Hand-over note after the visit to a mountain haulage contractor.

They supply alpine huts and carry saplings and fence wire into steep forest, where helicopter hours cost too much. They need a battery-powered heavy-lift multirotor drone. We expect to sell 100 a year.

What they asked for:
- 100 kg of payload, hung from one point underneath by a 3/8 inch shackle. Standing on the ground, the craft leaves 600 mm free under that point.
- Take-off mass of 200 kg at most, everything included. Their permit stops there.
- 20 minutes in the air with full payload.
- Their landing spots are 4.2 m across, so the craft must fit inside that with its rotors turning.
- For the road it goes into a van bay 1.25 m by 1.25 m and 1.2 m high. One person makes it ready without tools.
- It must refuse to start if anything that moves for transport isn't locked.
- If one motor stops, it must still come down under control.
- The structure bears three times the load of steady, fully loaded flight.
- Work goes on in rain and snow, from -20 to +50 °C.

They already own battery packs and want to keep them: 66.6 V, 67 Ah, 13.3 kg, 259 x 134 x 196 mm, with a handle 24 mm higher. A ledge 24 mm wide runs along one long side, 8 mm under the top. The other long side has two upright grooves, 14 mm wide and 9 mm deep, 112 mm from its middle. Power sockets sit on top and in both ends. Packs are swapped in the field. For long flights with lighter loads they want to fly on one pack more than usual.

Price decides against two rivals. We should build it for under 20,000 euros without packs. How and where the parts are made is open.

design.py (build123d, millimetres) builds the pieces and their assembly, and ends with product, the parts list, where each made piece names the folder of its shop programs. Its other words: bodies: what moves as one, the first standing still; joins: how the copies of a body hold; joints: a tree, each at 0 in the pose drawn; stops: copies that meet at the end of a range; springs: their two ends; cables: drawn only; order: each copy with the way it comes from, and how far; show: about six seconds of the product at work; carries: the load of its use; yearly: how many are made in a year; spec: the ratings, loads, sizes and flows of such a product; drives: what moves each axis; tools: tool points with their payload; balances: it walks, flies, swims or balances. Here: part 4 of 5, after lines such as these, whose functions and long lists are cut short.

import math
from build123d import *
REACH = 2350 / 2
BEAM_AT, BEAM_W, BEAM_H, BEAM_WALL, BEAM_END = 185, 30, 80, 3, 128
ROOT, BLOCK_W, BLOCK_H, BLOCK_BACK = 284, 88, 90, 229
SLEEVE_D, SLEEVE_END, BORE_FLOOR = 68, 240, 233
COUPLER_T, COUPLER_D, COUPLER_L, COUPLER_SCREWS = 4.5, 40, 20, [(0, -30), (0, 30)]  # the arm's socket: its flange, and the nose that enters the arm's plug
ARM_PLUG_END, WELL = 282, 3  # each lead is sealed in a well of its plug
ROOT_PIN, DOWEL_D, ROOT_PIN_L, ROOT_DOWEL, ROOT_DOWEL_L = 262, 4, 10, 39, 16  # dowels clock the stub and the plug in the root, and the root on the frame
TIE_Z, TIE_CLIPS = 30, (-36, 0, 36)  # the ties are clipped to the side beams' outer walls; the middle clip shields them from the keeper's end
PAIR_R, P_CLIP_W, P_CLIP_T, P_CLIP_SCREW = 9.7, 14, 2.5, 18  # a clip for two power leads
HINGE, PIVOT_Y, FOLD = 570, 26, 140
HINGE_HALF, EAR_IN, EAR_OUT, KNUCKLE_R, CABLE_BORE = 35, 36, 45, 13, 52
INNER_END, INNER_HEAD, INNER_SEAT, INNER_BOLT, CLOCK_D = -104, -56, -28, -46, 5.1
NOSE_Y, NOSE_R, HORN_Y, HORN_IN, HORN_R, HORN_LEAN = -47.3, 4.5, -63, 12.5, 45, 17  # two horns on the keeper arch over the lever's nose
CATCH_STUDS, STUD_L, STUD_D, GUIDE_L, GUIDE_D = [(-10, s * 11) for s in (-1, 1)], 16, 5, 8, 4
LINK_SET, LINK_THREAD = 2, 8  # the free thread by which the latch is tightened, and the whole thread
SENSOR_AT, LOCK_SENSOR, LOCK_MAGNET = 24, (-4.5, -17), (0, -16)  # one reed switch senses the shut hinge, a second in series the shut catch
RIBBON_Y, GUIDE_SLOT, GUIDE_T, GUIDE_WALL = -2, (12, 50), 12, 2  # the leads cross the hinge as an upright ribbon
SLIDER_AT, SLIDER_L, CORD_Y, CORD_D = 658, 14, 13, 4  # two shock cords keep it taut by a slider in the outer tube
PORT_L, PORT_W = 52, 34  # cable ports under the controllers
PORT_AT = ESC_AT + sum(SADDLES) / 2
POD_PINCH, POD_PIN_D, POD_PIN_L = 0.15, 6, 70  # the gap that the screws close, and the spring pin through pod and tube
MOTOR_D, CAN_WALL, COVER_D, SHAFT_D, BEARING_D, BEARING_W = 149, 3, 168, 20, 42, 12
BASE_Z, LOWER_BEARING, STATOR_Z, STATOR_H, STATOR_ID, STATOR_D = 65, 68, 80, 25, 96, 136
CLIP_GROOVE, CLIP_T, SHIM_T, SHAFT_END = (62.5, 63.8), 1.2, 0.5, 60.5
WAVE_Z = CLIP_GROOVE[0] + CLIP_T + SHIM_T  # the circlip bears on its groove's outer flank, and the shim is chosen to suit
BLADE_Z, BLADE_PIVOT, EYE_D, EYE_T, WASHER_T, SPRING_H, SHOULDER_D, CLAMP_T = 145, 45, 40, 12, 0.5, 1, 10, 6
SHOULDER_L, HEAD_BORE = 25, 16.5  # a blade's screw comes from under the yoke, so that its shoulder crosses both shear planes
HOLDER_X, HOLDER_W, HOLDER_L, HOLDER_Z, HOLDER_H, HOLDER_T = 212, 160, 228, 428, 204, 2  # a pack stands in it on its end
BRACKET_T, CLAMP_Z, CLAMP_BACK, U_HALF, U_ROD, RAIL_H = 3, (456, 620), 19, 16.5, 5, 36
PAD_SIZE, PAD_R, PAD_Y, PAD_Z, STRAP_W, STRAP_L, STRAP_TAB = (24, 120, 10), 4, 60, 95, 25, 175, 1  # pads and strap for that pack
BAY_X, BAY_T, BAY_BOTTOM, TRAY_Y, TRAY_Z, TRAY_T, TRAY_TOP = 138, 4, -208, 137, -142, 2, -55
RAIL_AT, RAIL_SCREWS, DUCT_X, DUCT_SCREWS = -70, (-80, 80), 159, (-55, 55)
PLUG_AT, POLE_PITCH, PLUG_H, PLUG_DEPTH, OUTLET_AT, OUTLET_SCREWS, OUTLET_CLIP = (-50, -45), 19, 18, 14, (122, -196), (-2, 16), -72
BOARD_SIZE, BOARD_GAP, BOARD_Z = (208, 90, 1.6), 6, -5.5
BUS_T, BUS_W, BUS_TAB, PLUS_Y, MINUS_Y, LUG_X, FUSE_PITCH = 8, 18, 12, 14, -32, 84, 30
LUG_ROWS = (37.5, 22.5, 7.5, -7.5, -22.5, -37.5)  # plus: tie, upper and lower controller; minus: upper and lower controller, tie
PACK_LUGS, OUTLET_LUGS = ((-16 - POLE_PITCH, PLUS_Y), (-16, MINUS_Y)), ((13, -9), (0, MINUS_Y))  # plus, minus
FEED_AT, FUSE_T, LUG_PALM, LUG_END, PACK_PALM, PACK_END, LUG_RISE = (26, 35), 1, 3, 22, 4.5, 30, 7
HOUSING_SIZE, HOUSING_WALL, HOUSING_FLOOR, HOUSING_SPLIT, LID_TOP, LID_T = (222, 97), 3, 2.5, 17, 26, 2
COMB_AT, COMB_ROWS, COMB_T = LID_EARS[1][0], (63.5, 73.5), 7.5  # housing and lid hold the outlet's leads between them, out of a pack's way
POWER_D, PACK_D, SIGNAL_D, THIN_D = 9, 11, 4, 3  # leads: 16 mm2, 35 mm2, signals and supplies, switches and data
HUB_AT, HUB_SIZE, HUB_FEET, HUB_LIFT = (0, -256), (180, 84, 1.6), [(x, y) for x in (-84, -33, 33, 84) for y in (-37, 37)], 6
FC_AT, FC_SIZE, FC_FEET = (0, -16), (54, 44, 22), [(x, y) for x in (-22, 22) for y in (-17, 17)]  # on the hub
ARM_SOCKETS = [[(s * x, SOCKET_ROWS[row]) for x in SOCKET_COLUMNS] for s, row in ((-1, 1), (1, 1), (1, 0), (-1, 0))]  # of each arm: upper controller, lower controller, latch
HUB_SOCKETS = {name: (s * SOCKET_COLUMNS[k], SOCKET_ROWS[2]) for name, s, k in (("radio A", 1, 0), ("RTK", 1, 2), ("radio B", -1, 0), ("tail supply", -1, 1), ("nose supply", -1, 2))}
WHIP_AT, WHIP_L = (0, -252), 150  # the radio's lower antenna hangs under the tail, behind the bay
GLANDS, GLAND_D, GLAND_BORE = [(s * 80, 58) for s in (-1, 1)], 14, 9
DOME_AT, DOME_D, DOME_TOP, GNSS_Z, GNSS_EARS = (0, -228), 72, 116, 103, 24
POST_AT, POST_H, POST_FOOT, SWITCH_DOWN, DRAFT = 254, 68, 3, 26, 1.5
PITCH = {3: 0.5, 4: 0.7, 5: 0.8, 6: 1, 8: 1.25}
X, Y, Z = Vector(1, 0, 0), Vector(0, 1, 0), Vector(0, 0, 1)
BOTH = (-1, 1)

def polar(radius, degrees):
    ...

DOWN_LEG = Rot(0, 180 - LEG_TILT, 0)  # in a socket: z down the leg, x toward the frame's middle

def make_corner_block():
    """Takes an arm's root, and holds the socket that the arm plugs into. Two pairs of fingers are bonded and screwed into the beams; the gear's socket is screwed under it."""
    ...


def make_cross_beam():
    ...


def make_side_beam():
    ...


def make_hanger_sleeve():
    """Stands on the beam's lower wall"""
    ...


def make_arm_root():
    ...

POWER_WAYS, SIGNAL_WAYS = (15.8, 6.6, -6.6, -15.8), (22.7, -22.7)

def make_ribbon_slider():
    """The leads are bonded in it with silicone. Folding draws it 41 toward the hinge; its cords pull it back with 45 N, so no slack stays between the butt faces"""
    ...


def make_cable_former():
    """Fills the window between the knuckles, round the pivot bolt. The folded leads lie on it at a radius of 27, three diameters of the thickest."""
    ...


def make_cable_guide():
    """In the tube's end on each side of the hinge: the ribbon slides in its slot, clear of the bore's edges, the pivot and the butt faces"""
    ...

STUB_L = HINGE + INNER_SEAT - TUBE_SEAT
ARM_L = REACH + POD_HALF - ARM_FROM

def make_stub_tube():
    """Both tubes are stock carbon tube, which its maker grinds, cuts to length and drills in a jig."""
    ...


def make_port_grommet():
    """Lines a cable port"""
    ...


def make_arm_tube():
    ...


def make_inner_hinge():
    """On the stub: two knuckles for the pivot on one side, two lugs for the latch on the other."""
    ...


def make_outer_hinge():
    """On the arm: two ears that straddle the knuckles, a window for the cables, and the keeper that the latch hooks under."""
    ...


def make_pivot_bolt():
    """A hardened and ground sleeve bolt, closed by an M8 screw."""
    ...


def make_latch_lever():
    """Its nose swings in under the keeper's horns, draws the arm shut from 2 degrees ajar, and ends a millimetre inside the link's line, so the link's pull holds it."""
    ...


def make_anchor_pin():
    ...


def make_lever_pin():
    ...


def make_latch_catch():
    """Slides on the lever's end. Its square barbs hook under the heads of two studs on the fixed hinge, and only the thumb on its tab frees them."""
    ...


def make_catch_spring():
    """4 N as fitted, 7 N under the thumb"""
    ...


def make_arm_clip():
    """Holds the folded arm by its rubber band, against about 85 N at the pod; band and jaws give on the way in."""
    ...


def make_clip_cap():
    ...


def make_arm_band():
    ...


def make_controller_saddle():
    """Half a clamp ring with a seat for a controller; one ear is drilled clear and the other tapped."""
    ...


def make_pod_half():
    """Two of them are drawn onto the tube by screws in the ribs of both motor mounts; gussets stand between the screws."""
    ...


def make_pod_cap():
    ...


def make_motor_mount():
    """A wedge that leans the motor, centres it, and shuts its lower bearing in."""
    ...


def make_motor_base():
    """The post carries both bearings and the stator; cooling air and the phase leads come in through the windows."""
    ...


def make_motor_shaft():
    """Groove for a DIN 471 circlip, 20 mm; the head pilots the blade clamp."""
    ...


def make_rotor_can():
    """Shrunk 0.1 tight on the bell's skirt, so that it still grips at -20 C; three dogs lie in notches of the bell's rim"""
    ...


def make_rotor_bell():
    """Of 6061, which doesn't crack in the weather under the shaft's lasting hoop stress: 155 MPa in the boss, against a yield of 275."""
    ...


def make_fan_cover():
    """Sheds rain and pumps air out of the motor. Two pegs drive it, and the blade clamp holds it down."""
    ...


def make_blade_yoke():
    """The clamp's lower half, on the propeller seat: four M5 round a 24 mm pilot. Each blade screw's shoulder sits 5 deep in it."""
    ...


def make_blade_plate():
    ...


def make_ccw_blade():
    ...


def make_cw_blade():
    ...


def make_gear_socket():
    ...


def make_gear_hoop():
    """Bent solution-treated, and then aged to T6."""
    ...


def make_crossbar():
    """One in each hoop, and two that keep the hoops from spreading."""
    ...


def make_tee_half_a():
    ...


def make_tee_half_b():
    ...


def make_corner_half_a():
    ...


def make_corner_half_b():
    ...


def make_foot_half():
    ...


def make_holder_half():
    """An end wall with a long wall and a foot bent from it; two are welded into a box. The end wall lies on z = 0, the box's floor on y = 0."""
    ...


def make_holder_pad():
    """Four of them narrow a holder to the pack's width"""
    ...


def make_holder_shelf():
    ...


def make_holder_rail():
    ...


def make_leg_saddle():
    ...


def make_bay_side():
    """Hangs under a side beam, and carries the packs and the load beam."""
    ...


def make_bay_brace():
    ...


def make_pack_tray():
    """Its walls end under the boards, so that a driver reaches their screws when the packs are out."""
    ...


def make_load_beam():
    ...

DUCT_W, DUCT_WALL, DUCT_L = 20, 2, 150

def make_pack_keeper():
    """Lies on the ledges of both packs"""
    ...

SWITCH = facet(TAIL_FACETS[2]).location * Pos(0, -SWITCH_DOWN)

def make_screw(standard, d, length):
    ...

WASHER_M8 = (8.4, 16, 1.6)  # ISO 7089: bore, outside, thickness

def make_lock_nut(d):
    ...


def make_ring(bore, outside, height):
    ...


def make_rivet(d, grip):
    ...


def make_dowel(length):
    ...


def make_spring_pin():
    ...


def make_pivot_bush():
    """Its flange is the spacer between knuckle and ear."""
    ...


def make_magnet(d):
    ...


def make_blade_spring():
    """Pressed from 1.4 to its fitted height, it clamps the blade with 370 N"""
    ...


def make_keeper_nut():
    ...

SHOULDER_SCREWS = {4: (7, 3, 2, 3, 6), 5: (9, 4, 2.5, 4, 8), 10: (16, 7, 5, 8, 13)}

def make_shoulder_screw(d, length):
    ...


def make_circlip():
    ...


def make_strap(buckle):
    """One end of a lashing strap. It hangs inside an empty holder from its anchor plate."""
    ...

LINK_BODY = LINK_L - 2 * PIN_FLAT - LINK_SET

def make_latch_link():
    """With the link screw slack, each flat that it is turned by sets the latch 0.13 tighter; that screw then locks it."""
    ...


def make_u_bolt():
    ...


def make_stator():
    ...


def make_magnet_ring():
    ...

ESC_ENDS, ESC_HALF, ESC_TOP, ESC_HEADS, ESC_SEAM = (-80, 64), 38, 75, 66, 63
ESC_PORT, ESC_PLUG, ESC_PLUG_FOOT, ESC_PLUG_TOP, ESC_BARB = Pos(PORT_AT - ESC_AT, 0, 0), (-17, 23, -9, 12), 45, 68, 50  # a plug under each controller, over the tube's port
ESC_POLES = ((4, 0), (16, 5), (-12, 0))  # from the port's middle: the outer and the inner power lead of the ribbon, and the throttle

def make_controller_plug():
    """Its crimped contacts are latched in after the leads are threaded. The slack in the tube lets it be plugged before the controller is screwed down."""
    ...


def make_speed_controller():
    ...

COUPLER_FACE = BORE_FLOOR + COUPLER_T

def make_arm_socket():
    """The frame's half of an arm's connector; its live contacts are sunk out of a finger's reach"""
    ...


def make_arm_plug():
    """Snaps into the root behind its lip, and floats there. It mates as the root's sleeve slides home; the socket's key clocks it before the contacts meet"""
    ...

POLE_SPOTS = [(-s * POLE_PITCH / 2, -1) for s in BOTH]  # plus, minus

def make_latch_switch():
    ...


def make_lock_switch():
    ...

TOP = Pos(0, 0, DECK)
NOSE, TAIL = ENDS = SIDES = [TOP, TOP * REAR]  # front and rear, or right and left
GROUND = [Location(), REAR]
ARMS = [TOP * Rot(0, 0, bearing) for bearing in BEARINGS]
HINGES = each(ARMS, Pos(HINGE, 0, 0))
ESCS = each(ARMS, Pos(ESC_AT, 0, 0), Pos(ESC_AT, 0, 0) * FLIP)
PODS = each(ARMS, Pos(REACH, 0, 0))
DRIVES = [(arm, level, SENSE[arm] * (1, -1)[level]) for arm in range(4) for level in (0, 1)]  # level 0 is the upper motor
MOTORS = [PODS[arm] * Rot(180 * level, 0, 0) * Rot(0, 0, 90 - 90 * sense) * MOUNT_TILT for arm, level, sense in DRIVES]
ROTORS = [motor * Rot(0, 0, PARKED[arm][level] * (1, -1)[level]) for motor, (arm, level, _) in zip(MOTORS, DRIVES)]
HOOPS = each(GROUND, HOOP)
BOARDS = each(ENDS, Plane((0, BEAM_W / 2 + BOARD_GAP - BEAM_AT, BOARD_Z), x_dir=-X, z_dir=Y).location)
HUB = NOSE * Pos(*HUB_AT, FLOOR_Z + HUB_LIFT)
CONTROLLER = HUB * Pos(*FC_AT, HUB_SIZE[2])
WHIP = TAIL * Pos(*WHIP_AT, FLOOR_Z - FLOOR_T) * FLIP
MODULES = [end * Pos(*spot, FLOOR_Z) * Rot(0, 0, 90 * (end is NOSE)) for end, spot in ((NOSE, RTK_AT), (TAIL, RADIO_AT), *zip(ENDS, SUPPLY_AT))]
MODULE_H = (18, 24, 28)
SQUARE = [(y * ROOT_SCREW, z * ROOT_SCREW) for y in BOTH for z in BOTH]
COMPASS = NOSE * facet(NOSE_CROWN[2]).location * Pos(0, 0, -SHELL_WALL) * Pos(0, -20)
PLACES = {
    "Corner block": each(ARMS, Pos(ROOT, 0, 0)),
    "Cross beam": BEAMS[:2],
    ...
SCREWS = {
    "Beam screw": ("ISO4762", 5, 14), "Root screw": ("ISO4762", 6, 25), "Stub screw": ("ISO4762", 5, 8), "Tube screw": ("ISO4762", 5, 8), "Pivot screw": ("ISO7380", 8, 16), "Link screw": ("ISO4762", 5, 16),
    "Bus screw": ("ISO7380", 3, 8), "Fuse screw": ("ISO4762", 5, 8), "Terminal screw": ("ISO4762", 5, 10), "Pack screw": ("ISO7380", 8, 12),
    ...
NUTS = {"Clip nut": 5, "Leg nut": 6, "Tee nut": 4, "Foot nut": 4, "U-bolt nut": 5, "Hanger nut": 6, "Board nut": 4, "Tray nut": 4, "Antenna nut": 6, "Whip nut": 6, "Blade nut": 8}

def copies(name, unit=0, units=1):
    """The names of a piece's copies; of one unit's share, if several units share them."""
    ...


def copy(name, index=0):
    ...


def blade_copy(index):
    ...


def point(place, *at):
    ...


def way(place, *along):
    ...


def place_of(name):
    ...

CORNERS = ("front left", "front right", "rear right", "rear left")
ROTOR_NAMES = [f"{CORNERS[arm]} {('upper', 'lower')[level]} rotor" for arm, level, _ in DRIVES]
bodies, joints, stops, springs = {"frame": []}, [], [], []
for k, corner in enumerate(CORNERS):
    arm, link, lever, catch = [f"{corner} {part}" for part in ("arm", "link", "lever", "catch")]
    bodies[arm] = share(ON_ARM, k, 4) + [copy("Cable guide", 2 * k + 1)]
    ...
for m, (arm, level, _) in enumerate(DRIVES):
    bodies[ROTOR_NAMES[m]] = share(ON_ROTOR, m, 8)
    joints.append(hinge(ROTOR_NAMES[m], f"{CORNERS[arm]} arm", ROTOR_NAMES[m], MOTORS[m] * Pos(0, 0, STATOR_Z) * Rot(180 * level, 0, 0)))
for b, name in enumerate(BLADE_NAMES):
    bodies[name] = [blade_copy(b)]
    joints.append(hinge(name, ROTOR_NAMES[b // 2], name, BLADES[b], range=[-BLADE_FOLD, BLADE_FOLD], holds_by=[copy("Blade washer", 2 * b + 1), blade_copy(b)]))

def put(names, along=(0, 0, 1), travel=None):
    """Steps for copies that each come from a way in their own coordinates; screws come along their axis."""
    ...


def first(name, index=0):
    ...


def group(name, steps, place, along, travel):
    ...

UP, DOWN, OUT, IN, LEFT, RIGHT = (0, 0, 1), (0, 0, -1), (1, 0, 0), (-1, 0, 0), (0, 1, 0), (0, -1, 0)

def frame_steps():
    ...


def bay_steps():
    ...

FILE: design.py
def gear_steps():
    hoops = []
    for k in (0, 1):
        def mine(piece):
            return copies(piece, k, 2)

        hoop = first("Gear hoop", k) + put(mine("Gear socket"), tuple(-v for v in way(DOWN_LEG, 0, 0, 1)), 110) + put(mine("Leg bolt")) + put(mine("Leg nut"))
        back, front = mine("Corner half B") + mine("Corner half A"), mine("Tee half A") + mine("Tee half B")
        hoop += [{"put": names, "from": way(HOOPS[k], 0, 0, side), "travel": 40} for names, side in ((back, -1), ([copy("Crossbar", k)], 1), (front, 1))]
        hoop += put(mine("Tee screw")) + put(copies("Bar screw", k, 4)) + put(copies("Tee nut", k, 3)) + put(mine("Foot half"), LEFT, 30) + put(mine("Foot screw")) + put(mine("Foot nut"))
        hoops.append(hoop)
    gear = hoops[0] + [{"put": copies("Crossbar", 1, 2), "from": LEFT, "travel": 60}] + group("rear hoop", hoops[1], TOP, LEFT, 60) + put(copies("Bar screw", 1, 2)) + put(copies("Tee nut", 2, 3))
    return group("gear", gear, TOP, DOWN, 30) + put("Socket screw")


def holder_steps():
    steps = put("Leg saddle", DOWN)
    for k in (0, 1):
        box = first("Holder half", 2 * k) + put([copy("Holder half", 2 * k + 1)], DOWN, 30)
        holder = first("Holder shelf", k) + group(f"box {k + 1}", box, TOP, UP, 50) + put([copy("Holder rail", k)], DOWN)
        holder += [step for piece in ("Holder rivet", "Strap tail", "Strap buckle", "Tail rivet", "Buckle rivet", "Holder pad") for step in put(copies(piece, k, 2))]
        steps += group(f"holder {k + 1}", holder, GROUND[k], OUT, 200)
    nuts = [{"put": [name], "path": [[14 * v for v in way(place, *UP)], [math.copysign(150, place.position.X), 0, 0]]} for name in copies("U-bolt nut") for place in [place_of(name)]]
    return steps + put("U-bolt", travel=60) + nuts


def motor_steps(m):
    """The shaft is pressed through the upper bearing while the lower seat is still empty: a sleeve comes up through it and backs the inner ring.
    The lower bearing then slides over the shaft and is pressed home by its outer ring, with the base held by its rim. So no press loads the balls."""
    def mine(piece, along=UP, travel=None):
        return put(copies(piece, m, 8), along, travel)

    lower, upper = [{"put": [copy("Bearing outer ring", 2 * m + j), copy("Bearing inner ring", 2 * m + j)], "from": way(MOTORS[m], 0, 0, 2 * j - 1), "travel": 25} for j in (0, 1)]
    bell = first("Rotor bell", m) + mine("Motor shaft", UP, 75) + mine("Rotor can", DOWN, 60) + mine("Magnet ring", DOWN, 50)
    return (first("Motor base", m) + [upper] + mine("Stator", UP, 40) + group(f"bell {m + 1}", bell, MOTORS[m], UP, 60) + [lower]
            + mine("Wave washer", DOWN) + mine("Shim", DOWN) + mine("Circlip", DOWN) + mine("Motor mount", DOWN) + mine("Mount screw"))


def arm_steps(k):
    """An arm is built and wired on the bench; four screws then hold it, and it plugs itself in."""
    def mine(piece, along=UP, travel=None):
        return put(copies(piece, k, 4), along, travel)

    stub = first("Arm root", k) + mine("Stub tube", OUT, 70) + mine("Root pin") + put([copy("Cable guide", 2 * k)], DOWN)
    knuckle = mine("Inner hinge", OUT, 85) + mine("Stub screw") + mine("Pivot bush") + mine("Latch switch", OUT) + mine("Lock switch") + mine("Cable former", LEFT, 40)
    tube = first("Arm tube", k) + mine("Ribbon slider", IN, 80) + put([copy("Cable guide", 2 * k + 1)], DOWN)
    arm = first("Outer hinge", k) + mine("Latch magnet") + group(f"tube {k + 1}", tube, ARMS[k], OUT, 75) + mine("Tube screw") + mine("Arm band", OUT, 570) + mine("Port grommet")
    arm += mine("Controller saddle", UP, 40) + mine("Saddle screw")
    for m in (2 * k, 2 * k + 1):
        arm += group(f"controller {m + 1}", first("Speed controller", m) + put([copy("Controller plug", m)], DOWN, 30), ESCS[m], UP, 20)
    arm += mine("Controller screw") + put([copy("Pod half", 2 * k)], LEFT, 30)
    for level in (0, 1):
        arm += group(f"motor {2 * k + level + 1}", motor_steps(2 * k + level), PODS[k], (0, 0, 1 - 2 * level), 30)
    arm += put([copy("Pod half", 2 * k + 1)], LEFT, 70) + mine("Pod screw") + mine("Pod pin", UP, 80) + mine("Pod cap", OUT, 30) + mine("Cap screw")
    lever = first("Latch lever", k) + mine("Catch spring") + mine("Latch catch", IN) + mine("Catch screw") + mine("Lock magnet") + mine("Lever pin", UP, 45)
    whole = (stub + knuckle + group(f"outer arm {k + 1}", arm, ARMS[k], OUT, 40) + mine("Arm plug", IN, 50)
             + mine("Pivot bolt", UP, 95) + mine("Pivot washer") + mine("Pivot screw") + mine("Anchor pin", UP, 40) + mine("Latch link", OUT, 12)
             + group(f"lever {k + 1}", lever, HINGES[k], (*polar(1, HORN_LEAN - 90), 0), 35) + mine("Link screw") + mine("Catch stud", UP, 35))
    screws = [{"put": [name], "path": [[33 * v for v in way(ARMS[k], *OUT)], [0, 0, 2 * z]]} for name, (_, z) in zip(copies("Root screw", k, 4), SQUARE)]
    return group(f"arm {k + 1}", whole, ARMS[k], OUT, 55) + screws + mine("Arm clip", LEFT, 40) + mine("Clip cap", LEFT, 40) + mine("Clip screw") + mine("Clip nut")


def wiring_steps():
    steps = [step for piece in ("Branch fuse", "Outlet fuse", "Fuse screw", "Power terminal", "Terminal screw", "Pack terminal", "Pack screw") for step in put(piece, travel=35)]
    return steps + [{"put": copies("Blanking plug"), "from": way(BOARDS[1], *UP), "travel": 20}] + put("Board lid") + put("Lid screw", travel=30) + put("Lead clip", travel=25) + put("Lead clip screw")


def avionics_steps():
    hub = first("Hub board") + put("Flight controller") + put("Carrier screw")
    steps = put("Bulkhead grommet") + put("Whip antenna") + put("Whip nut") + put("Hub standoff") + group("hub", hub, HUB, UP, 20)
    steps += [step for piece in ("RTK receiver", "Radio", "Power module", "Avionics screw") for step in put(piece)]
    nose = first("Nose shell") + put("GNSS receiver", DOWN) + put("Compass", DOWN) + put("GNSS screw") + put("Antenna") + put("Twin antenna") + put("Antenna nut", travel=70)
    steps += group("nose", nose, TOP, UP, 120) + put("Post screw")
    return steps + group("tail", first("Tail shell") + put("Arming switch", travel=25) + put("Switch nut", travel=25), TOP, UP, 120) + put("Tail screw", travel=55)


def propeller_steps():
    steps = put("Fan cover")
    for m, rotor in enumerate(ROTORS):
        def mine(piece, travel=None):
            return put(copies(piece, m, 8), UP, travel)

        washers = copies("Blade washer", m, 8)
        propeller = first("Blade yoke", m) + mine("Blade screw", 45) + put(washers[::2], UP, 40) + [{"put": [blade_copy(2 * m), blade_copy(2 * m + 1)], "from": way(rotor, *UP), "travel": 40}]
        propeller += put(washers[1::2], UP, 30) + mine("Blade spring", 30) + mine("Blade plate", 30) + mine("Nut washer") + mine("Blade nut")
        steps += group(f"propeller {m + 1}", propeller, rotor, UP, 20)
    return steps + put("Hub screw")


order = frame_steps() + gear_steps() + bay_steps() + holder_steps() + [step for k in range(4) for step in arm_steps(k)] + wiring_steps() + avionics_steps() + propeller_steps()
order += put("Battery pack", travel=260) + put("Pack keeper", travel=60) + put("Keeper nut", travel=25) + put("Pack plug")


# ---- Cables
#   A 16 mm2 pair, fused at 200 A, runs to the outlet for a third pack, which would be strapped into a side holder; that pack and its lead aren't drawn.
#   An arm's harness runs from one sealed plug in its root to one under each controller; the contacts are crimped on, and latched into their housings after threading.
# Two 12 V rails, 5 A each: one power module in the nose and one in the tail, each behind a 3 A fuse and then a surge diode. Each feeds an input of the flight controller, which feeds
#   GNSS receiver and compass; both feed radio, RTK receiver and switches through diodes on the hub. The packs' CAN leads pass through the modules and tell charge, current and heat.
# Signals: the flight controller plugs straight into the hub, with two contacts for each throttle. From there every speed controller has its own lead and sealed socket, and so has
#   every arm's pair of reed switches; no supply leaves the hub unfused or without a resistor. The radio has two leads, and an antenna under the tail and one on the right post.
# Stop: two normally closed loops, A in the radio's lead on the right and B in that on the left. Each runs through a cut contact of the radio, a pole of the switch in the tail and
#   an end-of-line resistor. With both open the hub clamps all eight throttles, whatever the flight controller does; so a broken loop leaves the stop working, and no one lead,
#   broken or crushed, stops more than one motor. The flight controller tells a whole loop from an open and from a shorted one. It won't arm unless both are whole and all four
#   latch loops closed; in flight it warns of one faulty loop, and stops the motors itself if one opens while the other is shorted.
RED, BLACK, GREY = "#e0301e rubber", "black rubber", "dark grey rubber"
BEND, PHASE_D, LINK_D = 3.5, 6, 2  # the least radius in diameters; the phase leads; the link between an arm's two switches
WAVES = {POWER_D: (16, 30), SIGNAL_D: (12, 20)}  # height and radius of the slack behind the slider: 56 mm or more a lead, of which the fold draws 41
LUG_Y, WELL_AT, PASSAGE = BEAM_W / 2 + BOARD_GAP + HOUSING_SPLIT - BEAM_AT, (BORE_FLOOR + WELL) / math.sqrt(2), 154.3
# The front half of the right loom: along the duct, under the arm's power leads, between the corner block's fingers into the cross beam, and out of its window
LOOM = [(DUCT_X, 10 - DUCT_L / 2, -28), (DUCT_X, DUCT_X - 2 * PASSAGE, -31), (148, 148 - 2 * PASSAGE, -29), (2 * PASSAGE - BEAM_AT, -BEAM_AT, -6), (85, -BEAM_AT, 3), (14, -BEAM_AT, 3), (14, -212, 3)]
LANE, SOCKET_H = 4.2, 8
FRONT_LANES, REAR_LANES, TAIL_LANES = ((0, 3.4), (0.5, 1), (0, 2.3)), ((-0.5, 1), (0.5, -1), (0.5, 0)), ((-0.5, 0), (-0.5, -1))
FRONT_FAN, REAR_FAN, TAIL_FAN = ((215, 7), (214, 7), (208, 13)), ((218, 19), (216, 12), (209, 4)), ((212, 9), (224, 9))  # how far out each lane turns for its socket on the hub, and at what height it gets there


def via(body, place, at, along):
    return [body, point(place, *at), way(place, *along)]


def lead(d, finish, *points):
    return {"d": d, "finish": finish, "through": list(points)}


def laid(d, *corners, body="frame", place=TOP):
    """Straight runs through corners, with round bends."""
    corners, radius = [Vector(corner) for corner in corners], BEND * d
    runs = [(b - a).normalized() for a, b in zip(corners, corners[1:])]
    marks = [(corners[0], runs[0])]
    for corner, before, after in zip(corners[1:], runs, runs[1:]):
        half = math.radians(before.get_angle(after)) / 2
        leg, crown = radius * math.tan(half), corner + (after - before).normalized() * (radius / math.cos(half) - radius)
        marks += [(corner - before * leg, before), (crown, before + after), (corner + after * leg, after)] if half > 0.1 else [(crown, before + after)]
    return [via(body, place, at, along) for at, along in [*marks, (corners[-1], runs[-1])]]


def waves(d, body, place, z, start, end):
    """Slack between two stations of a tube."""
    height, radius = WAVES[d]
    angle = math.acos(1 - height / radius)
    step = radius * math.sin(angle)
    count = int((end - start - 2 * math.sqrt(4 * radius * height - height ** 2)) / step / 2) + 1
    first_crest = (start + end) / 2 - (count - 1) * step
    return [via(body, place, (first_crest + n * step, height * (1, 0, -1, 0)[n % 4], z), (1, math.tan(angle) * (0, -1, 0, 1)[n % 4], 0)) for n in range(2 * count - 1)]


def in_lane(aside, up):
    corners = [Vector(corner) for corner in LOOM]
    normals = [Z.cross(b - a).normalized() for a, b in zip(corners, corners[1:])]
    return [tuple(at + ((m + n) / (1 + m.dot(n)) * aside + Z * up) * LANE) for at, m, n in zip(corners, normals[:1] + normals, normals + normals[-1:])]


def flipped(corners, sx=1, sy=1):
    return [(sx * x, sy * y, z) for x, y, z in corners]


def down_to(place, at, high):
    """The last two corners of a lead that comes down onto a socket from that height."""
    x, y, z = point(TOP.inverse() * place, *at)
    return [(x, y, high), (x, y, z)]


def to_hub(socket, high):
    return down_to(HUB, (*socket, HUB_SIZE[2] + SOCKET_H), high)


def fanned(corners, socket, reach, high):
    """A lead of the loom, from the nose's window on to its socket."""
    x, _, z = corners[-1]
    return [*corners[:-1], (x, -reach, z), *to_hub(socket, high)]


def to_module(k, x, y, high):
    return down_to(MODULES[k], (x, y, MODULE_H[min(k, 2)]), high)


def backward(points):
    return [[body, at, [-v for v in along]] for body, at, along in points[::-1]]


def along_stub(k, z):
    """Straight from the arm's plug to the inner guide."""
    return [via("frame", ARMS[k], (ARM_PLUG_END - WELL, 0, z), OUT), via("frame", HINGES[k], (INNER_SEAT - GUIDE_T, RIBBON_Y, z), OUT)]


def to_controller(k, d, z, level, pole):
    """Past the former, through the outer guide and the slider, and in waves to a controller's plug."""
    arm, up, behind = f"{CORNERS[k]} arm", (1, -1)[level], SLIDER_AT + SLIDER_L
    x, y = PORT_AT + ESC_POLES[pole][0], up * ESC_POLES[pole][1]
    taut = [via(body, HINGES[k], (at, RIBBON_Y, z), OUT) for body, at in (("frame", -4), (arm, 16), (arm, behind - HINGE))]
    turn = laid(d, (x - BEND * d - 1, y, z), (x, y, z), (x, y, up * (ESC_PLUG_FOOT + WELL)), body=arm, place=ARMS[k])
    return [*along_stub(k, z), *taut, *waves(d, arm, ARMS[k], z, behind, PORT_AT - 28), *turn]


def shock_cord(k, y):
    """Knotted behind the slider, and looped round the pod's pin; it is stretched by half."""
    arm, r = f"{CORNERS[k]} arm", (POD_PIN_D + CORD_D) / 2 + 0.2
    marks = [((SLIDER_AT - CORD_D, y, 0), OUT), ((REACH - 40, y, 0), OUT), ((REACH, y, r), OUT), ((REACH + r, y, 0), DOWN), ((REACH, y, -r), IN), ((REACH - 24, y, 1 - CORD_D), IN)]
    return lead(CORD_D, "black fabric", *[via(arm, ARMS[k], at, along) for at, along in marks])


def arm_cables(k):
    sx, sy, arm, leads = (-1, 1, 1, -1)[k], (1, 1, -1, -1)[k], f"{CORNERS[k]} arm", []
    for row, z, level, pole, finish in zip(LUG_ROWS[1:], POWER_WAYS, (0, 1, 0, 1), (0, 1, 1, 0), (RED, RED, BLACK, BLACK)):
        lug = [(LUG_X + LUG_END, LUG_Y, row + BOARD_Z), (120, LUG_Y, row + BOARD_Z), (-LUG_Y, LUG_Y, z), (WELL_AT, -WELL_AT, z)]
        leads += [lead(POWER_D, finish, *laid(POWER_D, *flipped(lug, sx, sy))), lead(POWER_D, finish, *to_controller(k, POWER_D, z, level, pole))]
    for n, (d, z) in enumerate(zip((SIGNAL_D, SIGNAL_D, THIN_D), (*SIGNAL_WAYS, 0))):
        lane = in_lane(*(FRONT_LANES if sy > 0 else REAR_LANES)[n])
        inward = [(PASSAGE + 1, -PASSAGE - 1, z), *lane[3:]] if sy > 0 else [(161, 161, z), (161, 147, z - 1), (lane[0][0], DUCT_L / 2 + 10, lane[0][2]), *lane]
        leads.append(lead(d, GREY, *laid(d, *fanned(flipped([(WELL_AT, -sy * WELL_AT, z), *inward], sx), ARM_SOCKETS[k][n], *(FRONT_FAN if sy > 0 else REAR_FAN)[n]))))
    leads += [lead(SIGNAL_D, GREY, *to_controller(k, SIGNAL_D, z, level, 2)) for level, z in enumerate(SIGNAL_WAYS)] + [shock_cord(k, s * CORD_Y) for s in BOTH]
    leads.append(lead(THIN_D, GREY, *along_stub(k, 0), *laid(THIN_D, (INNER_SEAT - 4, RIBBON_Y, 0), (-23, RIBBON_Y, 0), (-13, -12, 0), (-3, -17.5, 17.5), place=HINGES[k])))
    x, z = LOCK_SENSOR
    leads.append(lead(LINK_D, GREY, *laid(LINK_D, (-2, -17.5, 17.5), (-2, -11, 11), (x, -11, z), (x, 10 - HINGE_HALF, z), place=HINGES[k])))
    for m in (2 * k, 2 * k + 1):
        turned = DRIVES[m][2]
        for x, y, z in [point(ESCS[m].inverse() * MOTORS[m], -turned * 59, across, STATOR_Z - 4) for across in (-10, 0, 10)]:
            leads.append(lead(PHASE_D, BLACK, *laid(PHASE_D, (ESC_ENDS[1], y, 52), (x, y, 52), (x, y, z), body=arm, place=ESCS[m])))
    return leads


def tie(side, row, turn, corners):
    """From the front bars to the rear ones; plus and minus are twisted through the clips on the side beam."""
    middle, r, pitch = BEAM_AT + BEAM_W / 2 + PAIR_R, PAIR_R - POWER_D / 2 - 0.2, 96
    half = [(LUG_X + LUG_END, LUG_Y, row + BOARD_Z), *corners, *[(middle - r * turn, y, TIE_Z) for y in (-pitch / 2 - 8.5, -pitch / 2)]]
    lean = 2 * math.pi * r / pitch * turn
    twist = [via("frame", TOP, (side * (middle - r * turn * math.cos(a)), y, TIE_Z + r * turn * math.sin(a)), (side * lean * math.sin(a), 1, lean * math.cos(a)))
             for y in range(-36, 37, 12) for a in [(y / pitch + 0.5) * 2 * math.pi]]
    return [*laid(POWER_D, *flipped(half, side)), *twist, *backward(laid(POWER_D, *flipped(half, side, -1)))]


def through_gland(k, x, z, start=-190, end=-214):
    across, high = GLANDS[k]
    return [(across + x, y, high + z) for y in (start, end)]


# Corners of the leads that pass the frame's front corners, 4 mm or more outside the way that a pack is lifted
TIE_WAYS = ([(133, LUG_Y, LUG_ROWS[0] + BOARD_Z), (194, -124, 65), (211, -89, TIE_Z)], [(133, LUG_Y, LUG_ROWS[5] + BOARD_Z), (144, -122, 7), (160, -94, 52), (216, -93, 50)])  # plus, minus
OUTLET_WAYS = ((-140, [(-137, -104, 11), (-146, -123, -20)]), (-129, [(-153, -98, 66), (-145, -96, 27)]))  # how far each runs on from the comb, and its way down
DATA_WAY, LINK_WAY = [(-166, -110, -35), (-157, -92, 46), (-146, -129, 61), (-111, -162, 59)], [(160, -160, 43), (155, -125, 10), (153, -74, -30)]

def power_cables():
    leads = [lead(POWER_D, finish, *tie(s, row, turn, corners)) for s in BOTH for row, turn, corners, finish in zip(LUG_ROWS[::5], (1, -1), TIE_WAYS, (RED, BLACK))]
    for k, end in enumerate(ENDS):
        x, y, z = point(end.inverse() * PLACES["Pack plug"][k], 0, 0, PLUG_H)
        # A pack's two leads are laced together and run side by side over their crowns; all power leads together give 29 uT at the compass in hover, which the controller subtracts by the packs' current
        for (across, row), (dx, dy), lean, finish in zip(PACK_LUGS, POLE_SPOTS, (3, -3), (RED, BLACK)):
            start, plug = (-across, LUG_Y, row + BOARD_Z + PACK_END), (x + dx, y + dy, z)
            leads.append(lead(PACK_D, finish, *laid(PACK_D, start, (start[0], LUG_Y, 52), (start[0], LUG_Y + lean, z + 42), (plug[0], plug[1] + lean, z + 42), plug, place=end)))
        feed = [(-FEED_AT[0], LUG_Y, FEED_AT[1] + BOARD_Z + 4), (-FEED_AT[0], LUG_Y, 58)]
        data = [(x, y - 8, z), (x, y - 8, z + 26), (x, -160, z + 20)]
        if end is NOSE:
            feed += [(-FEED_AT[0] - 8, -176, 56), *through_gland(0, 2, -1, -176, -218), *to_module(2, 22, -14, 44)]
            data += [*through_gland(0, 0, 2.7, -186, -214), *to_module(2, 22, 0, 54)]
        else:
            feed = flipped([*feed, (-FEED_AT[0], -190, 58)], -1, -1) + to_module(3, -22, 10, 30)
            data = flipped([*data, (x + 10, -186, 66)], -1, -1) + to_module(3, -21, 1, 36)
        leads += [lead(SIGNAL_D, GREY, *laid(SIGNAL_D, *feed)), lead(THIN_D, GREY, *laid(THIN_D, *data))]
    out_x, out_y, out_z = -BAY_X - BAY_T - PAIR_R, -OUTLET_AT[0], OUTLET_AT[1] + 23
    for (across, row), comb_row, apart, (run, down), finish in zip(OUTLET_LUGS, COMB_ROWS, (-5, 5), OUTLET_WAYS, (RED, BLACK)):
        high = comb_row + BOARD_Z
        arch = [(-across, LUG_Y, row + BOARD_Z + LUG_END), (-across, LUG_Y, high + 35), (9 - COMB_AT, LUG_Y, high), (run, LUG_Y, high)]
        leads.append(lead(POWER_D, finish, *laid(POWER_D, *arch, *down, *[(out_x, out_y + apart, z) for z in (OUTLET_CLIP + 12, OUTLET_CLIP)]), via("frame", TOP, (out_x, out_y + apart, out_z), DOWN)))
    return leads + [lead(THIN_D, GREY, *laid(THIN_D, *[(out_x - 7, out_y, z) for z in (out_z, OUTLET_CLIP + 12)], *DATA_WAY, *through_gland(0, -2.4, -1.2, -186, -212), *to_module(2, 22, 14, 50)))]


def along_loom(side, lane):
    """From the tail's window to the nose's."""
    loom = flipped(in_lane(*TAIL_LANES[lane]), side)
    return flipped(loom[::-1], 1, -1) + loom


def avionics_cables():
    def seen_at(place, *at):
        return tuple(point(TOP.inverse() * place, *at))

    routes = [(SIGNAL_D, [*to_module(k, x, y, high)[::-1], *fanned(along_loom(side, lane), HUB_SOCKETS[socket], *TAIL_FAN[lane])])
              for socket, side, lane, k, x, y, high in (("radio A", 1, 0, 1, -4, 13, 28), ("radio B", -1, 0, 1, 7, 4, 38), ("tail supply", -1, 1, 3, 3, 9, 48))]
    routes += [(THIN_D, [seen_at(TAIL * SWITCH, s * 2, 0, -19), seen_at(TAIL * SWITCH, s * 2, 0, -32 - 2 * s), *to_module(1, 16, 4 + 2 * s, 21)]) for s in BOTH]
    routes += [(SIGNAL_D, to_module(k, -22, 0, 24)[::-1] + to_hub(HUB_SOCKETS[socket], 24)) for k, socket in ((2, "nose supply"), (0, "RTK"))]
    routes += [(THIN_D, [(*DOME_AT, GNSS_Z - 10), (*DOME_AT, 78), *down_to(CONTROLLER, (0, 12, FC_SIZE[2]), 56)]),
               (THIN_D, [seen_at(COMPASS, 0, 11, -5), seen_at(COMPASS, 0, 22, -5), *down_to(CONTROLLER, (0, 0, FC_SIZE[2]), 50)])]
    post, stud = POST_AT / math.sqrt(2), BLOCK_H / 2 + POST_H - 14
    coax = [[(s * post, -post - THIN_D / 2, stud), (s * post, -post - THIN_D / 2, 52), *through_gland(1, 2 * s, 0, -186 + 2 * s, -216), *to_module(0, 22, -8 * s, 46)] for s in BOTH]
    coax += [[(post, THIN_D / 2 - post, stud), (post, THIN_D / 2 - post, stud - 6), *LINK_WAY, *along_loom(1, 1)[len(LOOM) - 1::-1], *to_module(1, 1, 7, 20)],
             [seen_at(WHIP, 0, 0, -14), seen_at(WHIP, 0, 0, -25), seen_at(MODULES[1], 25, -18, MODULE_H[1] - 2)]]
    return [lead(d, GREY, *laid(d, *corners)) for d, corners in routes] + [lead(THIN_D, BLACK, *laid(THIN_D, *corners)) for corners in coax]


cables = [cable for k in range(4) for cable in arm_cables(k)] + power_cables() + avionics_cables()


# ---- What each piece is
ANODISED, BRIGHT, NYLON, WHITE = "#26272b anodised", "aluminium", "#232427 plastic", "#e9e9e6 plastic"
AL, HARD_AL, SHEET_AL, HARD_STEEL = "aluminium 6061-T6", "aluminium 7075-T6", "aluminium 5052-H32", "stainless steel 420"
MADE = {
    "Corner block": (AL, ANODISED), "Cross beam": (AL, ANODISED), "Side beam": (AL, ANODISED), "Arm root": (HARD_AL, ANODISED), "Cable former": ("PA12", NYLON),
    "Cable guide": ("PA6", NYLON), "Catch spring": ("stainless steel 304", "stainless steel"), "Inner hinge": (HARD_AL, ANODISED), "Outer hinge": (HARD_AL, ANODISED), "Pivot bolt": (HARD_STEEL, "stainless steel"),
    "Anchor pin": (HARD_STEEL, "stainless steel"), "Lever pin": (HARD_STEEL, "stainless steel"), "Latch lever": (HARD_AL, ANODISED), "Latch catch": ("PA12", "#e8431f plastic"),
    "Arm clip": ("PA12", NYLON), "Clip cap": ("PA12", NYLON), "Arm band": ("rubber EPDM", "#2f3033 rubber"), "Controller saddle": (AL, ANODISED), "Pod half": (AL, ANODISED), "Pod cap": ("PA6-GF30", NYLON),
    "Motor mount": (AL, ANODISED), "Motor base": (AL, ANODISED), "Motor shaft": (HARD_STEEL, "stainless steel"), "Rotor can": ("mild steel S235", "#1c1c1e paint"), "Rotor bell": (AL, ANODISED),
    "Fan cover": ("PA6-GF30", "#262a31 plastic"), "Blade yoke": (HARD_AL, ANODISED), "Blade plate": (HARD_AL, ANODISED), "Holder pad": ("foam", "black rubber"),
    "Gear socket": ("aluminium A356", "#26272b paint"), "Gear hoop": (AL, ANODISED), "Crossbar": (AL, ANODISED), "Tee half A": ("PA6-GF30", NYLON), "Tee half B": ("PA6-GF30", NYLON), "Foot half": ("rubber EPDM", "#303032 rubber"),
    "Corner half A": ("PA12", NYLON), "Corner half B": ("PA12", NYLON),
    "Leg saddle": (AL, BRIGHT), "Holder shelf": (SHEET_AL, "#77736d paint"), "Holder rail": (SHEET_AL, "#2c2b2a paint"), "Holder half": (SHEET_AL, "#1d1d1e paint"),
    "Bay side": (SHEET_AL, ANODISED), "Bay brace": (AL, ANODISED), "Pack tray": (SHEET_AL, ANODISED), "Load beam": (HARD_AL, ANODISED), "Load eye": ("stainless steel 304", "stainless steel"),
    "Pack rail": ("PA6", NYLON), "Rail strip": ("foam", "black rubber"), "Cable duct": ("PA6", NYLON), "Pack keeper": (SHEET_AL, ANODISED), "Distribution board": ("FR4", "green"), "Hub board": ("FR4", "green"),
    "Nose deck": (SHEET_AL, ANODISED), "Tail deck": (SHEET_AL, ANODISED), "Nose shell": ("PC-ABS", WHITE), "Tail shell": ("PC-ABS", WHITE),
    "Hanger sleeve": (AL, BRIGHT), "Board spacer": (AL, BRIGHT), "Plus bar": ("copper", "tin"), "Minus bar": ("copper", "tin"), "Fuse pad": ("copper", "tin"),
    "Board housing": ("PA12", NYLON), "Board lid": ("PA12", NYLON),  # both in a flame-retardant grade
    "Ribbon slider": ("PA12", NYLON), "Lead clip": ("PA12", NYLON),
}


def thread(male, d, start, end, pitch=None):
    return {"male": male, "d": d, "pitch": pitch or PITCH[d], "from": list(start), "to": list(end)}


def unit(name, material, finish, grams, **words):
    return {"bought": name, "material": material, "finish": finish, "grams": grams, **words}


def shoulder_screw(d, length, grams, grade="", material="stainless steel 304", finish="stainless steel"):
    size, thread_l = SHOULDER_SCREWS[d][3:]
    return unit(f"shoulder screw ISO 7379, {d} x {length:g}, M{size}{grade}", material, finish, grams, threads=[thread(True, size, (0, 0, -length), (0, 0, -length - thread_l))])


CARBON, COUPLER = "carbon fibre", "sealed blind-mate connector, 4 poles of 100 V 150 A and 8 signal poles, crimped contacts"
MOTOR = "frameless outer-rotor motor 143 x 25, 36 slots, 42 poles, 40 rpm/V, 66 V, 4.5 kW, 8 kW peak"
STEEL, CASE = "stainless steel", "#1b1c1f paint"
pieces = {name: {"folder": name.lower().replace(" ", "_"), "material": material, "finish": finish} for name, (material, finish) in MADE.items()}
pieces |= {name: {"bought": f"{standard} M{d}x{length}", "finish": STEEL} for name, (standard, d, length) in SCREWS.items()}
pieces |= {name: {"bought": f"ISO10511 M{d}", "finish": STEEL} for name, d in NUTS.items()}
pieces |= {name: {"bought": standard} for name, standard in (
    ("Root pin", f"ISO2338 {DOWEL_D}x{ROOT_PIN_L}"), ("Root dowel", f"ISO2338 {DOWEL_D}x{ROOT_DOWEL_L}"), ("Pivot washer", "ISO7089 M8"), ("Nut washer", "ISO7089 M8"),
    ("Latch magnet", "MAGNET 6x3"), ("Lock magnet", "MAGNET 4x3"), ("Bearing outer ring", "BEARING 6004"), ("Bearing inner ring", "BEARING 6004"),
    ("Holder rivet", "RIVET 4x5"), ("Tail rivet", "RIVET 4x6"), ("Buckle rivet", "RIVET 4x3"), ("Lid screw", "TAPPING 2.9x9.5"), ("GNSS screw", "TAPPING 2.9x9.5"), ("Switch nut", "ISO4035 M12x0.75"))}
pieces |= {
    "Stub tube": unit(f"roll-wrapped carbon tube 60 x 56, twill, ground, {STUB_L:g} long", CARBON, "#1f2024 plastic", 170),
    "Arm tube": unit(f"roll-wrapped carbon tube 60 x 56, twill, ground, {ARM_L:g} long", CARBON, "#1f2024 plastic", 345),
    "CCW blade": unit("folding propeller blade 57 x 20, anticlockwise, carbon laminate with bushed root, balanced in pairs, 2600 rpm", CARBON, "#333a45 plastic", 230),
    "CW blade": unit("folding propeller blade 57 x 20, clockwise, carbon laminate with bushed root, balanced in pairs, 2600 rpm", CARBON, "#333a45 plastic", 230),
    "Pod pin": unit(f"spring pin ISO 8752, {POD_PIN_D} x {POD_PIN_L}", "spring steel", "blackened steel", 10),
    "Port grommet": unit(f"oval grommet {PORT_L} x {PORT_W}", "rubber EPDM", "black rubber", 2),
    "Loom grommet": unit("oval grommet 60 x 32", "rubber EPDM", "black rubber", 3),
    "Bulkhead grommet": unit(f"grommet {GLAND_D} x {GLAND_BORE}", "rubber EPDM", "black rubber", 1),
    "Blanking plug": unit(f"blanking plug {POWER_D}", "rubber EPDM", "black rubber", 1),
    "Strap tail": unit("lashing strap 25 mm, plain end with anchor plate, 2.5 kN", "fabric", "black fabric", 12),
    "Strap buckle": unit("lashing strap 25 mm, end with cam buckle and anchor plate, 2.5 kN", "fabric", "black fabric", 45),
    "Catch screw": shoulder_screw(GUIDE_D, GUIDE_L, 2),
    "Catch stud": shoulder_screw(STUD_D, STUD_L, 5),
    "Pivot bush": unit("flanged steel-backed PTFE bush 12 x 14 x 9", "mild steel S235", "tin", 4),
    "Keeper nut": unit("knurled nut DIN 467 M6, with a nylon locking patch", "stainless steel 303", STEEL, 25, threads=[thread(False, 6, (0, 0, 0), (0, 0, 13.8))]),
    "Latch switch": unit("potted reed switch, normally open, 12 V", "PA6", "black plastic", 2),
    "Lock switch": unit("potted reed switch 6 x 10, normally open, 12 V", "PA6", "black plastic", 1),
    "Latch link": unit(f"hexagon stud M5 x {LINK_BODY:.0f}, male and female", "stainless steel 304", STEEL, 38, threads=[thread(True, 5, (0, 0, 0), (-LINK_THREAD, 0, 0)), thread(False, 5, (LINK_BODY, 0, 0), (LINK_BODY - 12, 0, 0))]),
    "Speed controller": unit("potted speed controller, 18S, 100 A continuous, 150 A peak, opto-isolated input, sealed supply socket, phase terminals under a sealed lid", AL, CASE, 540),
    "Controller plug": unit("sealed latching plug, 2 poles of 100 V 150 A and 3 signal poles, crimped contacts", "PA6", "black plastic", 22),
    "Arm socket": unit(f"{COUPLER}, flanged socket", "PA6-GF30", "black plastic", 65, threads=[thread(False, 3, (BORE_FLOOR, y, z), (COUPLER_FACE, y, z)) for y, z in COUPLER_SCREWS]),
    "Arm plug": unit(f"{COUPLER}, snap-in plug", "PA6-GF30", "black plastic", 85),
    "Stator": unit(MOTOR, "copper", "copper", 1150),
    "Magnet ring": unit(MOTOR, "mild steel S235", "nickel", 215),
    "Wave washer": unit("nested wave spring 20 x 26, eight turns of 0.4, free height 4.9", "spring steel", "blackened steel", 5),  # 700 N as fitted, against 490 N of thrust; drawn flat
    "Shim": unit("shim ring DIN 988, 20 x 28 x 0.5 (0.2 to 0.8 in tenths, to suit)", "spring steel", "steel", 1.2),
    "Circlip": unit("circlip DIN 471, 20 x 1.2", "spring steel", "blackened steel", 1.3, flexible=True),
    "Blade washer": unit("steel-backed PTFE thrust washer 10 x 34 x 0.5", "PTFE", "dark grey plastic", 2),
    "Blade spring": unit("disc spring DIN 2093 C 22.5, 22.5 x 11.2 x 0.6", "spring steel", "blackened steel", 1.4, flexible=True),
    "Blade screw": shoulder_screw(SHOULDER_D, SHOULDER_L, 31, ", class 12.9, zinc flake", "alloy steel 42CrMo4", "zinc steel"),  # 70 MPa of shear in the shoulder at 2200 rpm
    "U-bolt": unit("U-bolt M5 for 28 mm tube", "stainless steel 304", STEEL, 18, threads=[thread(True, 5, (s * U_HALF, 0, -12), (s * U_HALF, 0, -32)) for s in BOTH]),
    "Holder outlet": unit("polarised two-pole battery outlet with data pins and captive cap, 100 V, 200 A, 400 A peak", "PA6", "#3b434c plastic", 45, threads=[thread(False, 4, (0, 0, z), (10, 0, z)) for z in OUTLET_SCREWS]),
    "Battery pack": unit("lithium battery pack 18S, 66.6 V, 67 Ah, with fuse, protection board, thermistors and CAN", "PC", "#9b9ea3 plastic", 13300),
    "Pack plug": unit("polarised two-pole anti-spark battery plug with data pins and latch, finger-proof, 100 V, 300 A, 600 A peak", "PA6", "black plastic", 90),
    "Power terminal": unit("crimped ring lug 16 mm2, M5, 170 A, with insulating boot", "copper", "tin", 8),
    "Pack terminal": unit("crimped ring lug 35 mm2, M8, 300 A, 600 A peak, with insulating boot", "copper", "tin", 20),
    "Branch fuse": unit("bolt-down fuse 150 A, 100 V DC, breaks 10 kA, M5 at 30", "PA6-GF30", "#8a8d91 plastic", 6),
    "Outlet fuse": unit("bolt-down fuse 200 A, 100 V DC, breaks 10 kA, M5 at 30", "PA6-GF30", "#8a8d91 plastic", 6),
    "Feed socket": unit("keyed board socket with its plug, 2 poles, 250 V 5 A", "PA6", "white plastic", 2),
    "Hub standoff": unit("hexagon standoff M3 x 6, male and female", "brass C360", "nickel", 1, threads=[thread(True, 3, (0, 0, 0), (0, 0, -4)), thread(False, 3, (0, 0, HUB_LIFT), (0, 0, HUB_LIFT - 5))]),
    "Flight controller": unit("sealed plug-in flight controller, IP67, with damped inertial sensors and vented barometer, 40 poles, two supply inputs, 12 V 5 W", AL, "aluminium", 95,
                              threads=[thread(False, 3, (x, y, 0), (x, y, 6)) for x, y in FC_FEET]),
    "RTK receiver": unit("two-antenna RTK receiver, IP67, 12 V 2 W", AL, CASE, 60),
    "Radio": unit("data and control radio, IP67, two antenna sockets, two ports with a normally closed cut contact and a loop socket each, 15 km, 12 V 6 W", AL, CASE, 90),
    "Power module": unit("power module, IP67, 43 to 160 V in, 12 V 5 A out, with CAN sockets for two packs", AL, CASE, 110),
    "GNSS receiver": unit("GNSS receiver, 12 V 1 W", "ABS", "black plastic", 30),
    "Compass": unit("compass module, 5 V 0.1 W", "ABS", "black plastic", 6),
    "Arming switch": unit("sealed latching stop switch, two normally closed poles with 100 ohm end-of-line resistors, 12 mm, 12 V 2 A", "brass C360", "#c0281e plastic", 9, threads=[thread(True, 12, (0, 0, 0), (0, 0, -12), 0.75)]),
    "Antenna": unit("helical GNSS antenna with M6 stud", "ABS", "black plastic", 25, threads=[thread(True, 6, (0, 0, 0), (0, 0, -14))]),
    "Twin antenna": unit("helical GNSS antenna and link dipole in one radome, two leads, M6 stud", "ABS", "black plastic", 30, threads=[thread(True, 6, (0, 0, 0), (0, 0, -14))]),
    "Whip antenna": unit(f"flexible link dipole, {WHIP_L} long, M6 stud", "TPE", "black rubber", 14, threads=[thread(True, 6, (0, 0, 0), (0, 0, -14))]),
}

SPIN = {name: 1080 * sense for name, (_, _, sense) in zip(ROTOR_NAMES, DRIVES)}
STOW = {name: value for joint in joints if joint["name"].endswith("fold") for name, value in joint["after"].items()}
show = [
    {"move": SPIN, "seconds": 2.5, "steady": True},
    {"move": {name: value for name, value in STOW.items() if name.endswith("catch")}, "seconds": 0.2},
    {"move": {name: value for name, value in STOW.items() if not name.endswith(("catch", "link"))}, "seconds": 1},
    {"move": {name: value for name, value in STOW.items() if name.endswith("link")} | {f"{corner} catch": 0 for corner in CORNERS}, "seconds": 0.4},
    {"move": {f"{corner} fold": FOLD for corner in CORNERS}, "seconds": 2.2},
]


def placed(name, shape):
    return [place * shape for place in PLACES[name]]


if __name__ == "__main__":
    assembly = Compound(children=[
        *placed("Corner block", make_corner_block()),  # Corner block
        *placed("Cross beam", make_cross_beam()),  # Cross beam
        *placed("Side beam", make_side_beam()),  # Side beam
        *placed("Beam screw", make_screw(*SCREWS["Beam screw"])),  # Beam screw
        *placed("Arm socket", make_arm_socket()),  # Arm socket
        *placed("Coupler screw", make_screw(*SCREWS["Coupler screw"])),  # Coupler screw
        *placed("Arm plug", make_arm_plug()),  # Arm plug
        *placed("Root dowel", make_dowel(ROOT_DOWEL_L)),  # Root dowel
        *placed("Arm root", make_arm_root()),  # Arm root
        *placed("Root screw", make_screw(*SCREWS["Root screw"])),  # Root screw
        *placed("Root pin", make_dowel(ROOT_PIN_L)),  # Root pin
        *placed("Stub tube", make_stub_tube()),  # Stub tube
        *placed("Inner hinge", make_inner_hinge()),  # Inner hinge
        *placed("Outer hinge", make_outer_hinge()),  # Outer hinge
        *placed("Stub screw", make_screw(*SCREWS["Stub screw"])),  # Stub screw
        *placed("Tube screw", make_screw(*SCREWS["Tube screw"])),  # Tube screw
        *placed("Cable guide", make_cable_guide()),  # Cable guide
        *placed("Cable former", make_cable_former()),  # Cable former
        *placed("Ribbon slider", make_ribbon_slider()),  # Ribbon slider
        *placed("Pivot bush", make_pivot_bush()),  # Pivot bush
        *placed("Pivot bolt", make_pivot_bolt()),  # Pivot bolt
        *placed("Pivot washer", make_ring(*WASHER_M8)),  # Pivot washer
        *placed("Pivot screw", make_screw(*SCREWS["Pivot screw"])),  # Pivot screw
        *placed("Latch switch", make_latch_switch()),  # Latch switch
        *placed("Lock switch", make_lock_switch()),  # Lock switch
        *placed("Latch magnet", make_magnet(6)),  # Latch magnet
        *placed("Anchor pin", make_anchor_pin()),  # Anchor pin
        *placed("Latch link", make_latch_link()),  # Latch link
        *placed("Lever pin", make_lever_pin()),  # Lever pin
        *placed("Link screw", make_screw(*SCREWS["Link screw"])),  # Link screw
        *placed("Latch lever", make_latch_lever()),  # Latch lever
        *placed("Latch catch", make_latch_catch()),  # Latch catch
        *placed("Lock magnet", make_magnet(4)),  # Lock magnet
        *placed("Catch spring", make_catch_spring()),  # Catch spring
        *placed("Catch screw", make_shoulder_screw(GUIDE_D, GUIDE_L)),  # Catch screw
        *placed("Catch stud", make_shoulder_screw(STUD_D, STUD_L)),  # Catch stud
        *placed("Arm clip", make_arm_clip()),  # Arm clip
        *placed("Clip cap", make_clip_cap()),  # Clip cap
        *placed("Clip screw", make_screw(*SCREWS["Clip screw"])),  # Clip screw
        *placed("Clip nut", make_lock_nut(NUTS["Clip nut"])),  # Clip nut
        *placed("Arm tube", make_arm_tube()),  # Arm tube
        *placed("Arm band", make_arm_band()),  # Arm band
        *placed("Port grommet", make_port_grommet()),  # Port grommet
        *placed("Controller saddle", make_controller_saddle()),  # Controller saddle
        *placed("Saddle screw", make_screw(*SCREWS["Saddle screw"])),  # Saddle screw
        *placed("Speed controller", make_speed_controller()),  # Speed controller
        *placed("Controller plug", make_controller_plug()),  # Controller plug
        *placed("Controller screw", make_screw(*SCREWS["Controller screw"])),  # Controller screw
        *placed("Pod half", make_pod_half()),  # Pod half
        *placed("Pod screw", make_screw(*SCREWS["Pod screw"])),  # Pod screw
        *placed("Pod pin", make_spring_pin()),  # Pod pin
        *placed("Pod cap", make_pod_cap()),  # Pod cap
        *placed("Cap screw", make_screw(*SCREWS["Cap screw"])),  # Cap screw
        *placed("Motor mount", make_motor_mount()),  # Motor mount
        *placed("Mount screw", make_screw(*SCREWS["Mount screw"])),  # Mount screw
        *placed("Motor base", make_motor_base()),  # Motor base
        *placed("Stator", make_stator()),  # Stator
        *placed("Bearing outer ring", make_ring(27.1, BEARING_D, BEARING_W)),  # Bearing outer ring
        *placed("Bearing inner ring", make_ring(SHAFT_D, 27, BEARING_W)),  # Bearing inner ring
        *placed("Motor shaft", make_motor_shaft()),  # Motor shaft
        *placed("Wave washer", make_ring(20.2, 26, LOWER_BEARING - WAVE_Z)),  # Wave washer
        *placed("Shim", make_ring(SHAFT_D + 0.1, 28, SHIM_T)),  # Shim
        *placed("Circlip", make_circlip()),  # Circlip
        *placed("Rotor bell", make_rotor_bell()),  # Rotor bell
        *placed("Rotor can", make_rotor_can()),  # Rotor can
        *placed("Magnet ring", make_magnet_ring()),  # Magnet ring
        *placed("Fan cover", make_fan_cover()),  # Fan cover
        *placed("Blade yoke", make_blade_yoke()),  # Blade yoke
        *placed("Blade plate", make_blade_plate()),  # Blade plate
        *placed("Hub screw", make_screw(*SCREWS["Hub screw"])),  # Hub screw
        *placed("Blade washer", make_ring(SHOULDER_D + 0.2, 34, WASHER_T)),  # Blade washer
        *placed("Blade spring", make_blade_spring()),  # Blade spring
        *placed("Blade screw", make_shoulder_screw(SHOULDER_D, SHOULDER_L)),  # Blade screw
        *placed("Nut washer", make_ring(*WASHER_M8)),  # Nut washer
        *placed("Blade nut", make_lock_nut(NUTS["Blade nut"])),  # Blade nut
        *placed("CCW blade", make_ccw_blade()),  # CCW blade
        *placed("CW blade", make_cw_blade()),  # CW blade
        *placed("Gear socket", make_gear_socket()),  # Gear socket
        *placed("Socket screw", make_screw(*SCREWS["Socket screw"])),  # Socket screw
        *placed("Leg bolt", make_screw(*SCREWS["Leg bolt"])),  # Leg bolt
        *placed("Leg nut", make_lock_nut(NUTS["Leg nut"])),  # Leg nut
        *placed("Gear hoop", make_gear_hoop()),  # Gear hoop
        *placed("Crossbar", make_crossbar()),  # Crossbar
        *placed("Tee half A", make_tee_half_a()),  # Tee half A
        *placed("Tee half B", make_tee_half_b()),  # Tee half B
        *placed("Corner half A", make_corner_half_a()),  # Corner half A
        *placed("Corner half B", make_corner_half_b()),  # Corner half B
        *placed("Tee screw", make_screw(*SCREWS["Tee screw"])),  # Tee screw
        *placed("Bar screw", make_screw(*SCREWS["Bar screw"])),  # Bar screw
        *placed("Tee nut", make_lock_nut(NUTS["Tee nut"])),  # Tee nut
        *placed("Foot half", make_foot_half()),  # Foot half
        *placed("Foot screw", make_screw(*SCREWS["Foot screw"])),  # Foot screw
        *placed("Foot nut", make_lock_nut(NUTS["Foot nut"])),  # Foot nut
        *placed("Leg saddle", make_leg_saddle()),  # Leg saddle
        *placed("U-bolt", make_u_bolt()),  # U-bolt
        *placed("U-bolt nut", make_lock_nut(NUTS["U-bolt nut"])),  # U-bolt nut
        *placed("Holder shelf", make_holder_shelf()),  # Holder shelf
        *placed("Holder rail", make_holder_rail()),  # Holder rail
        *placed("Holder half", make_holder_half()),  # Holder half
        *placed("Holder rivet", make_rivet(4, HOLDER_T + BRACKET_T)),  # Holder rivet
        *placed("Holder pad", make_holder_pad()),  # Holder pad
        *placed("Strap tail", make_strap(False)),  # Strap tail
        *placed("Strap buckle", make_strap(True)),  # Strap buckle
        *placed("Tail rivet", make_rivet(4, STRAP_TAB + HOLDER_T + BRACKET_T)),  # Tail rivet
        *placed("Buckle rivet", make_rivet(4, STRAP_TAB + HOLDER_T)),  # Buckle rivet
        *placed("Bay side", make_bay_side()),  # Bay side
        *placed("Hanger sleeve", make_hanger_sleeve()),  # Hanger sleeve
        *placed("Hanger bolt", make_screw(*SCREWS["Hanger bolt"])),  # Hanger bolt
        *placed("Keeper bolt", make_screw(*SCREWS["Keeper bolt"])),  # Keeper bolt
        *placed("Hanger nut", make_lock_nut(NUTS["Hanger nut"])),  # Hanger nut
        *placed("Keeper nut", make_keeper_nut()),  # Keeper nut
        *placed("Pack keeper", make_pack_keeper()),  # Pack keeper
        *placed("Bay brace", make_bay_brace()),  # Bay brace
        *placed("Brace screw", make_screw(*SCREWS["Brace screw"])),  # Brace screw
        *placed("Pack tray", make_pack_tray()),  # Pack tray
        *placed("Tray screw", make_screw(*SCREWS["Tray screw"])),  # Tray screw
        *placed("Tray nut", make_lock_nut(NUTS["Tray nut"])),  # Tray nut
        *placed("Load beam", make_load_beam()),  # Load beam
        *placed("Load screw", make_screw(*SCREWS["Load screw"])),  # Load screw
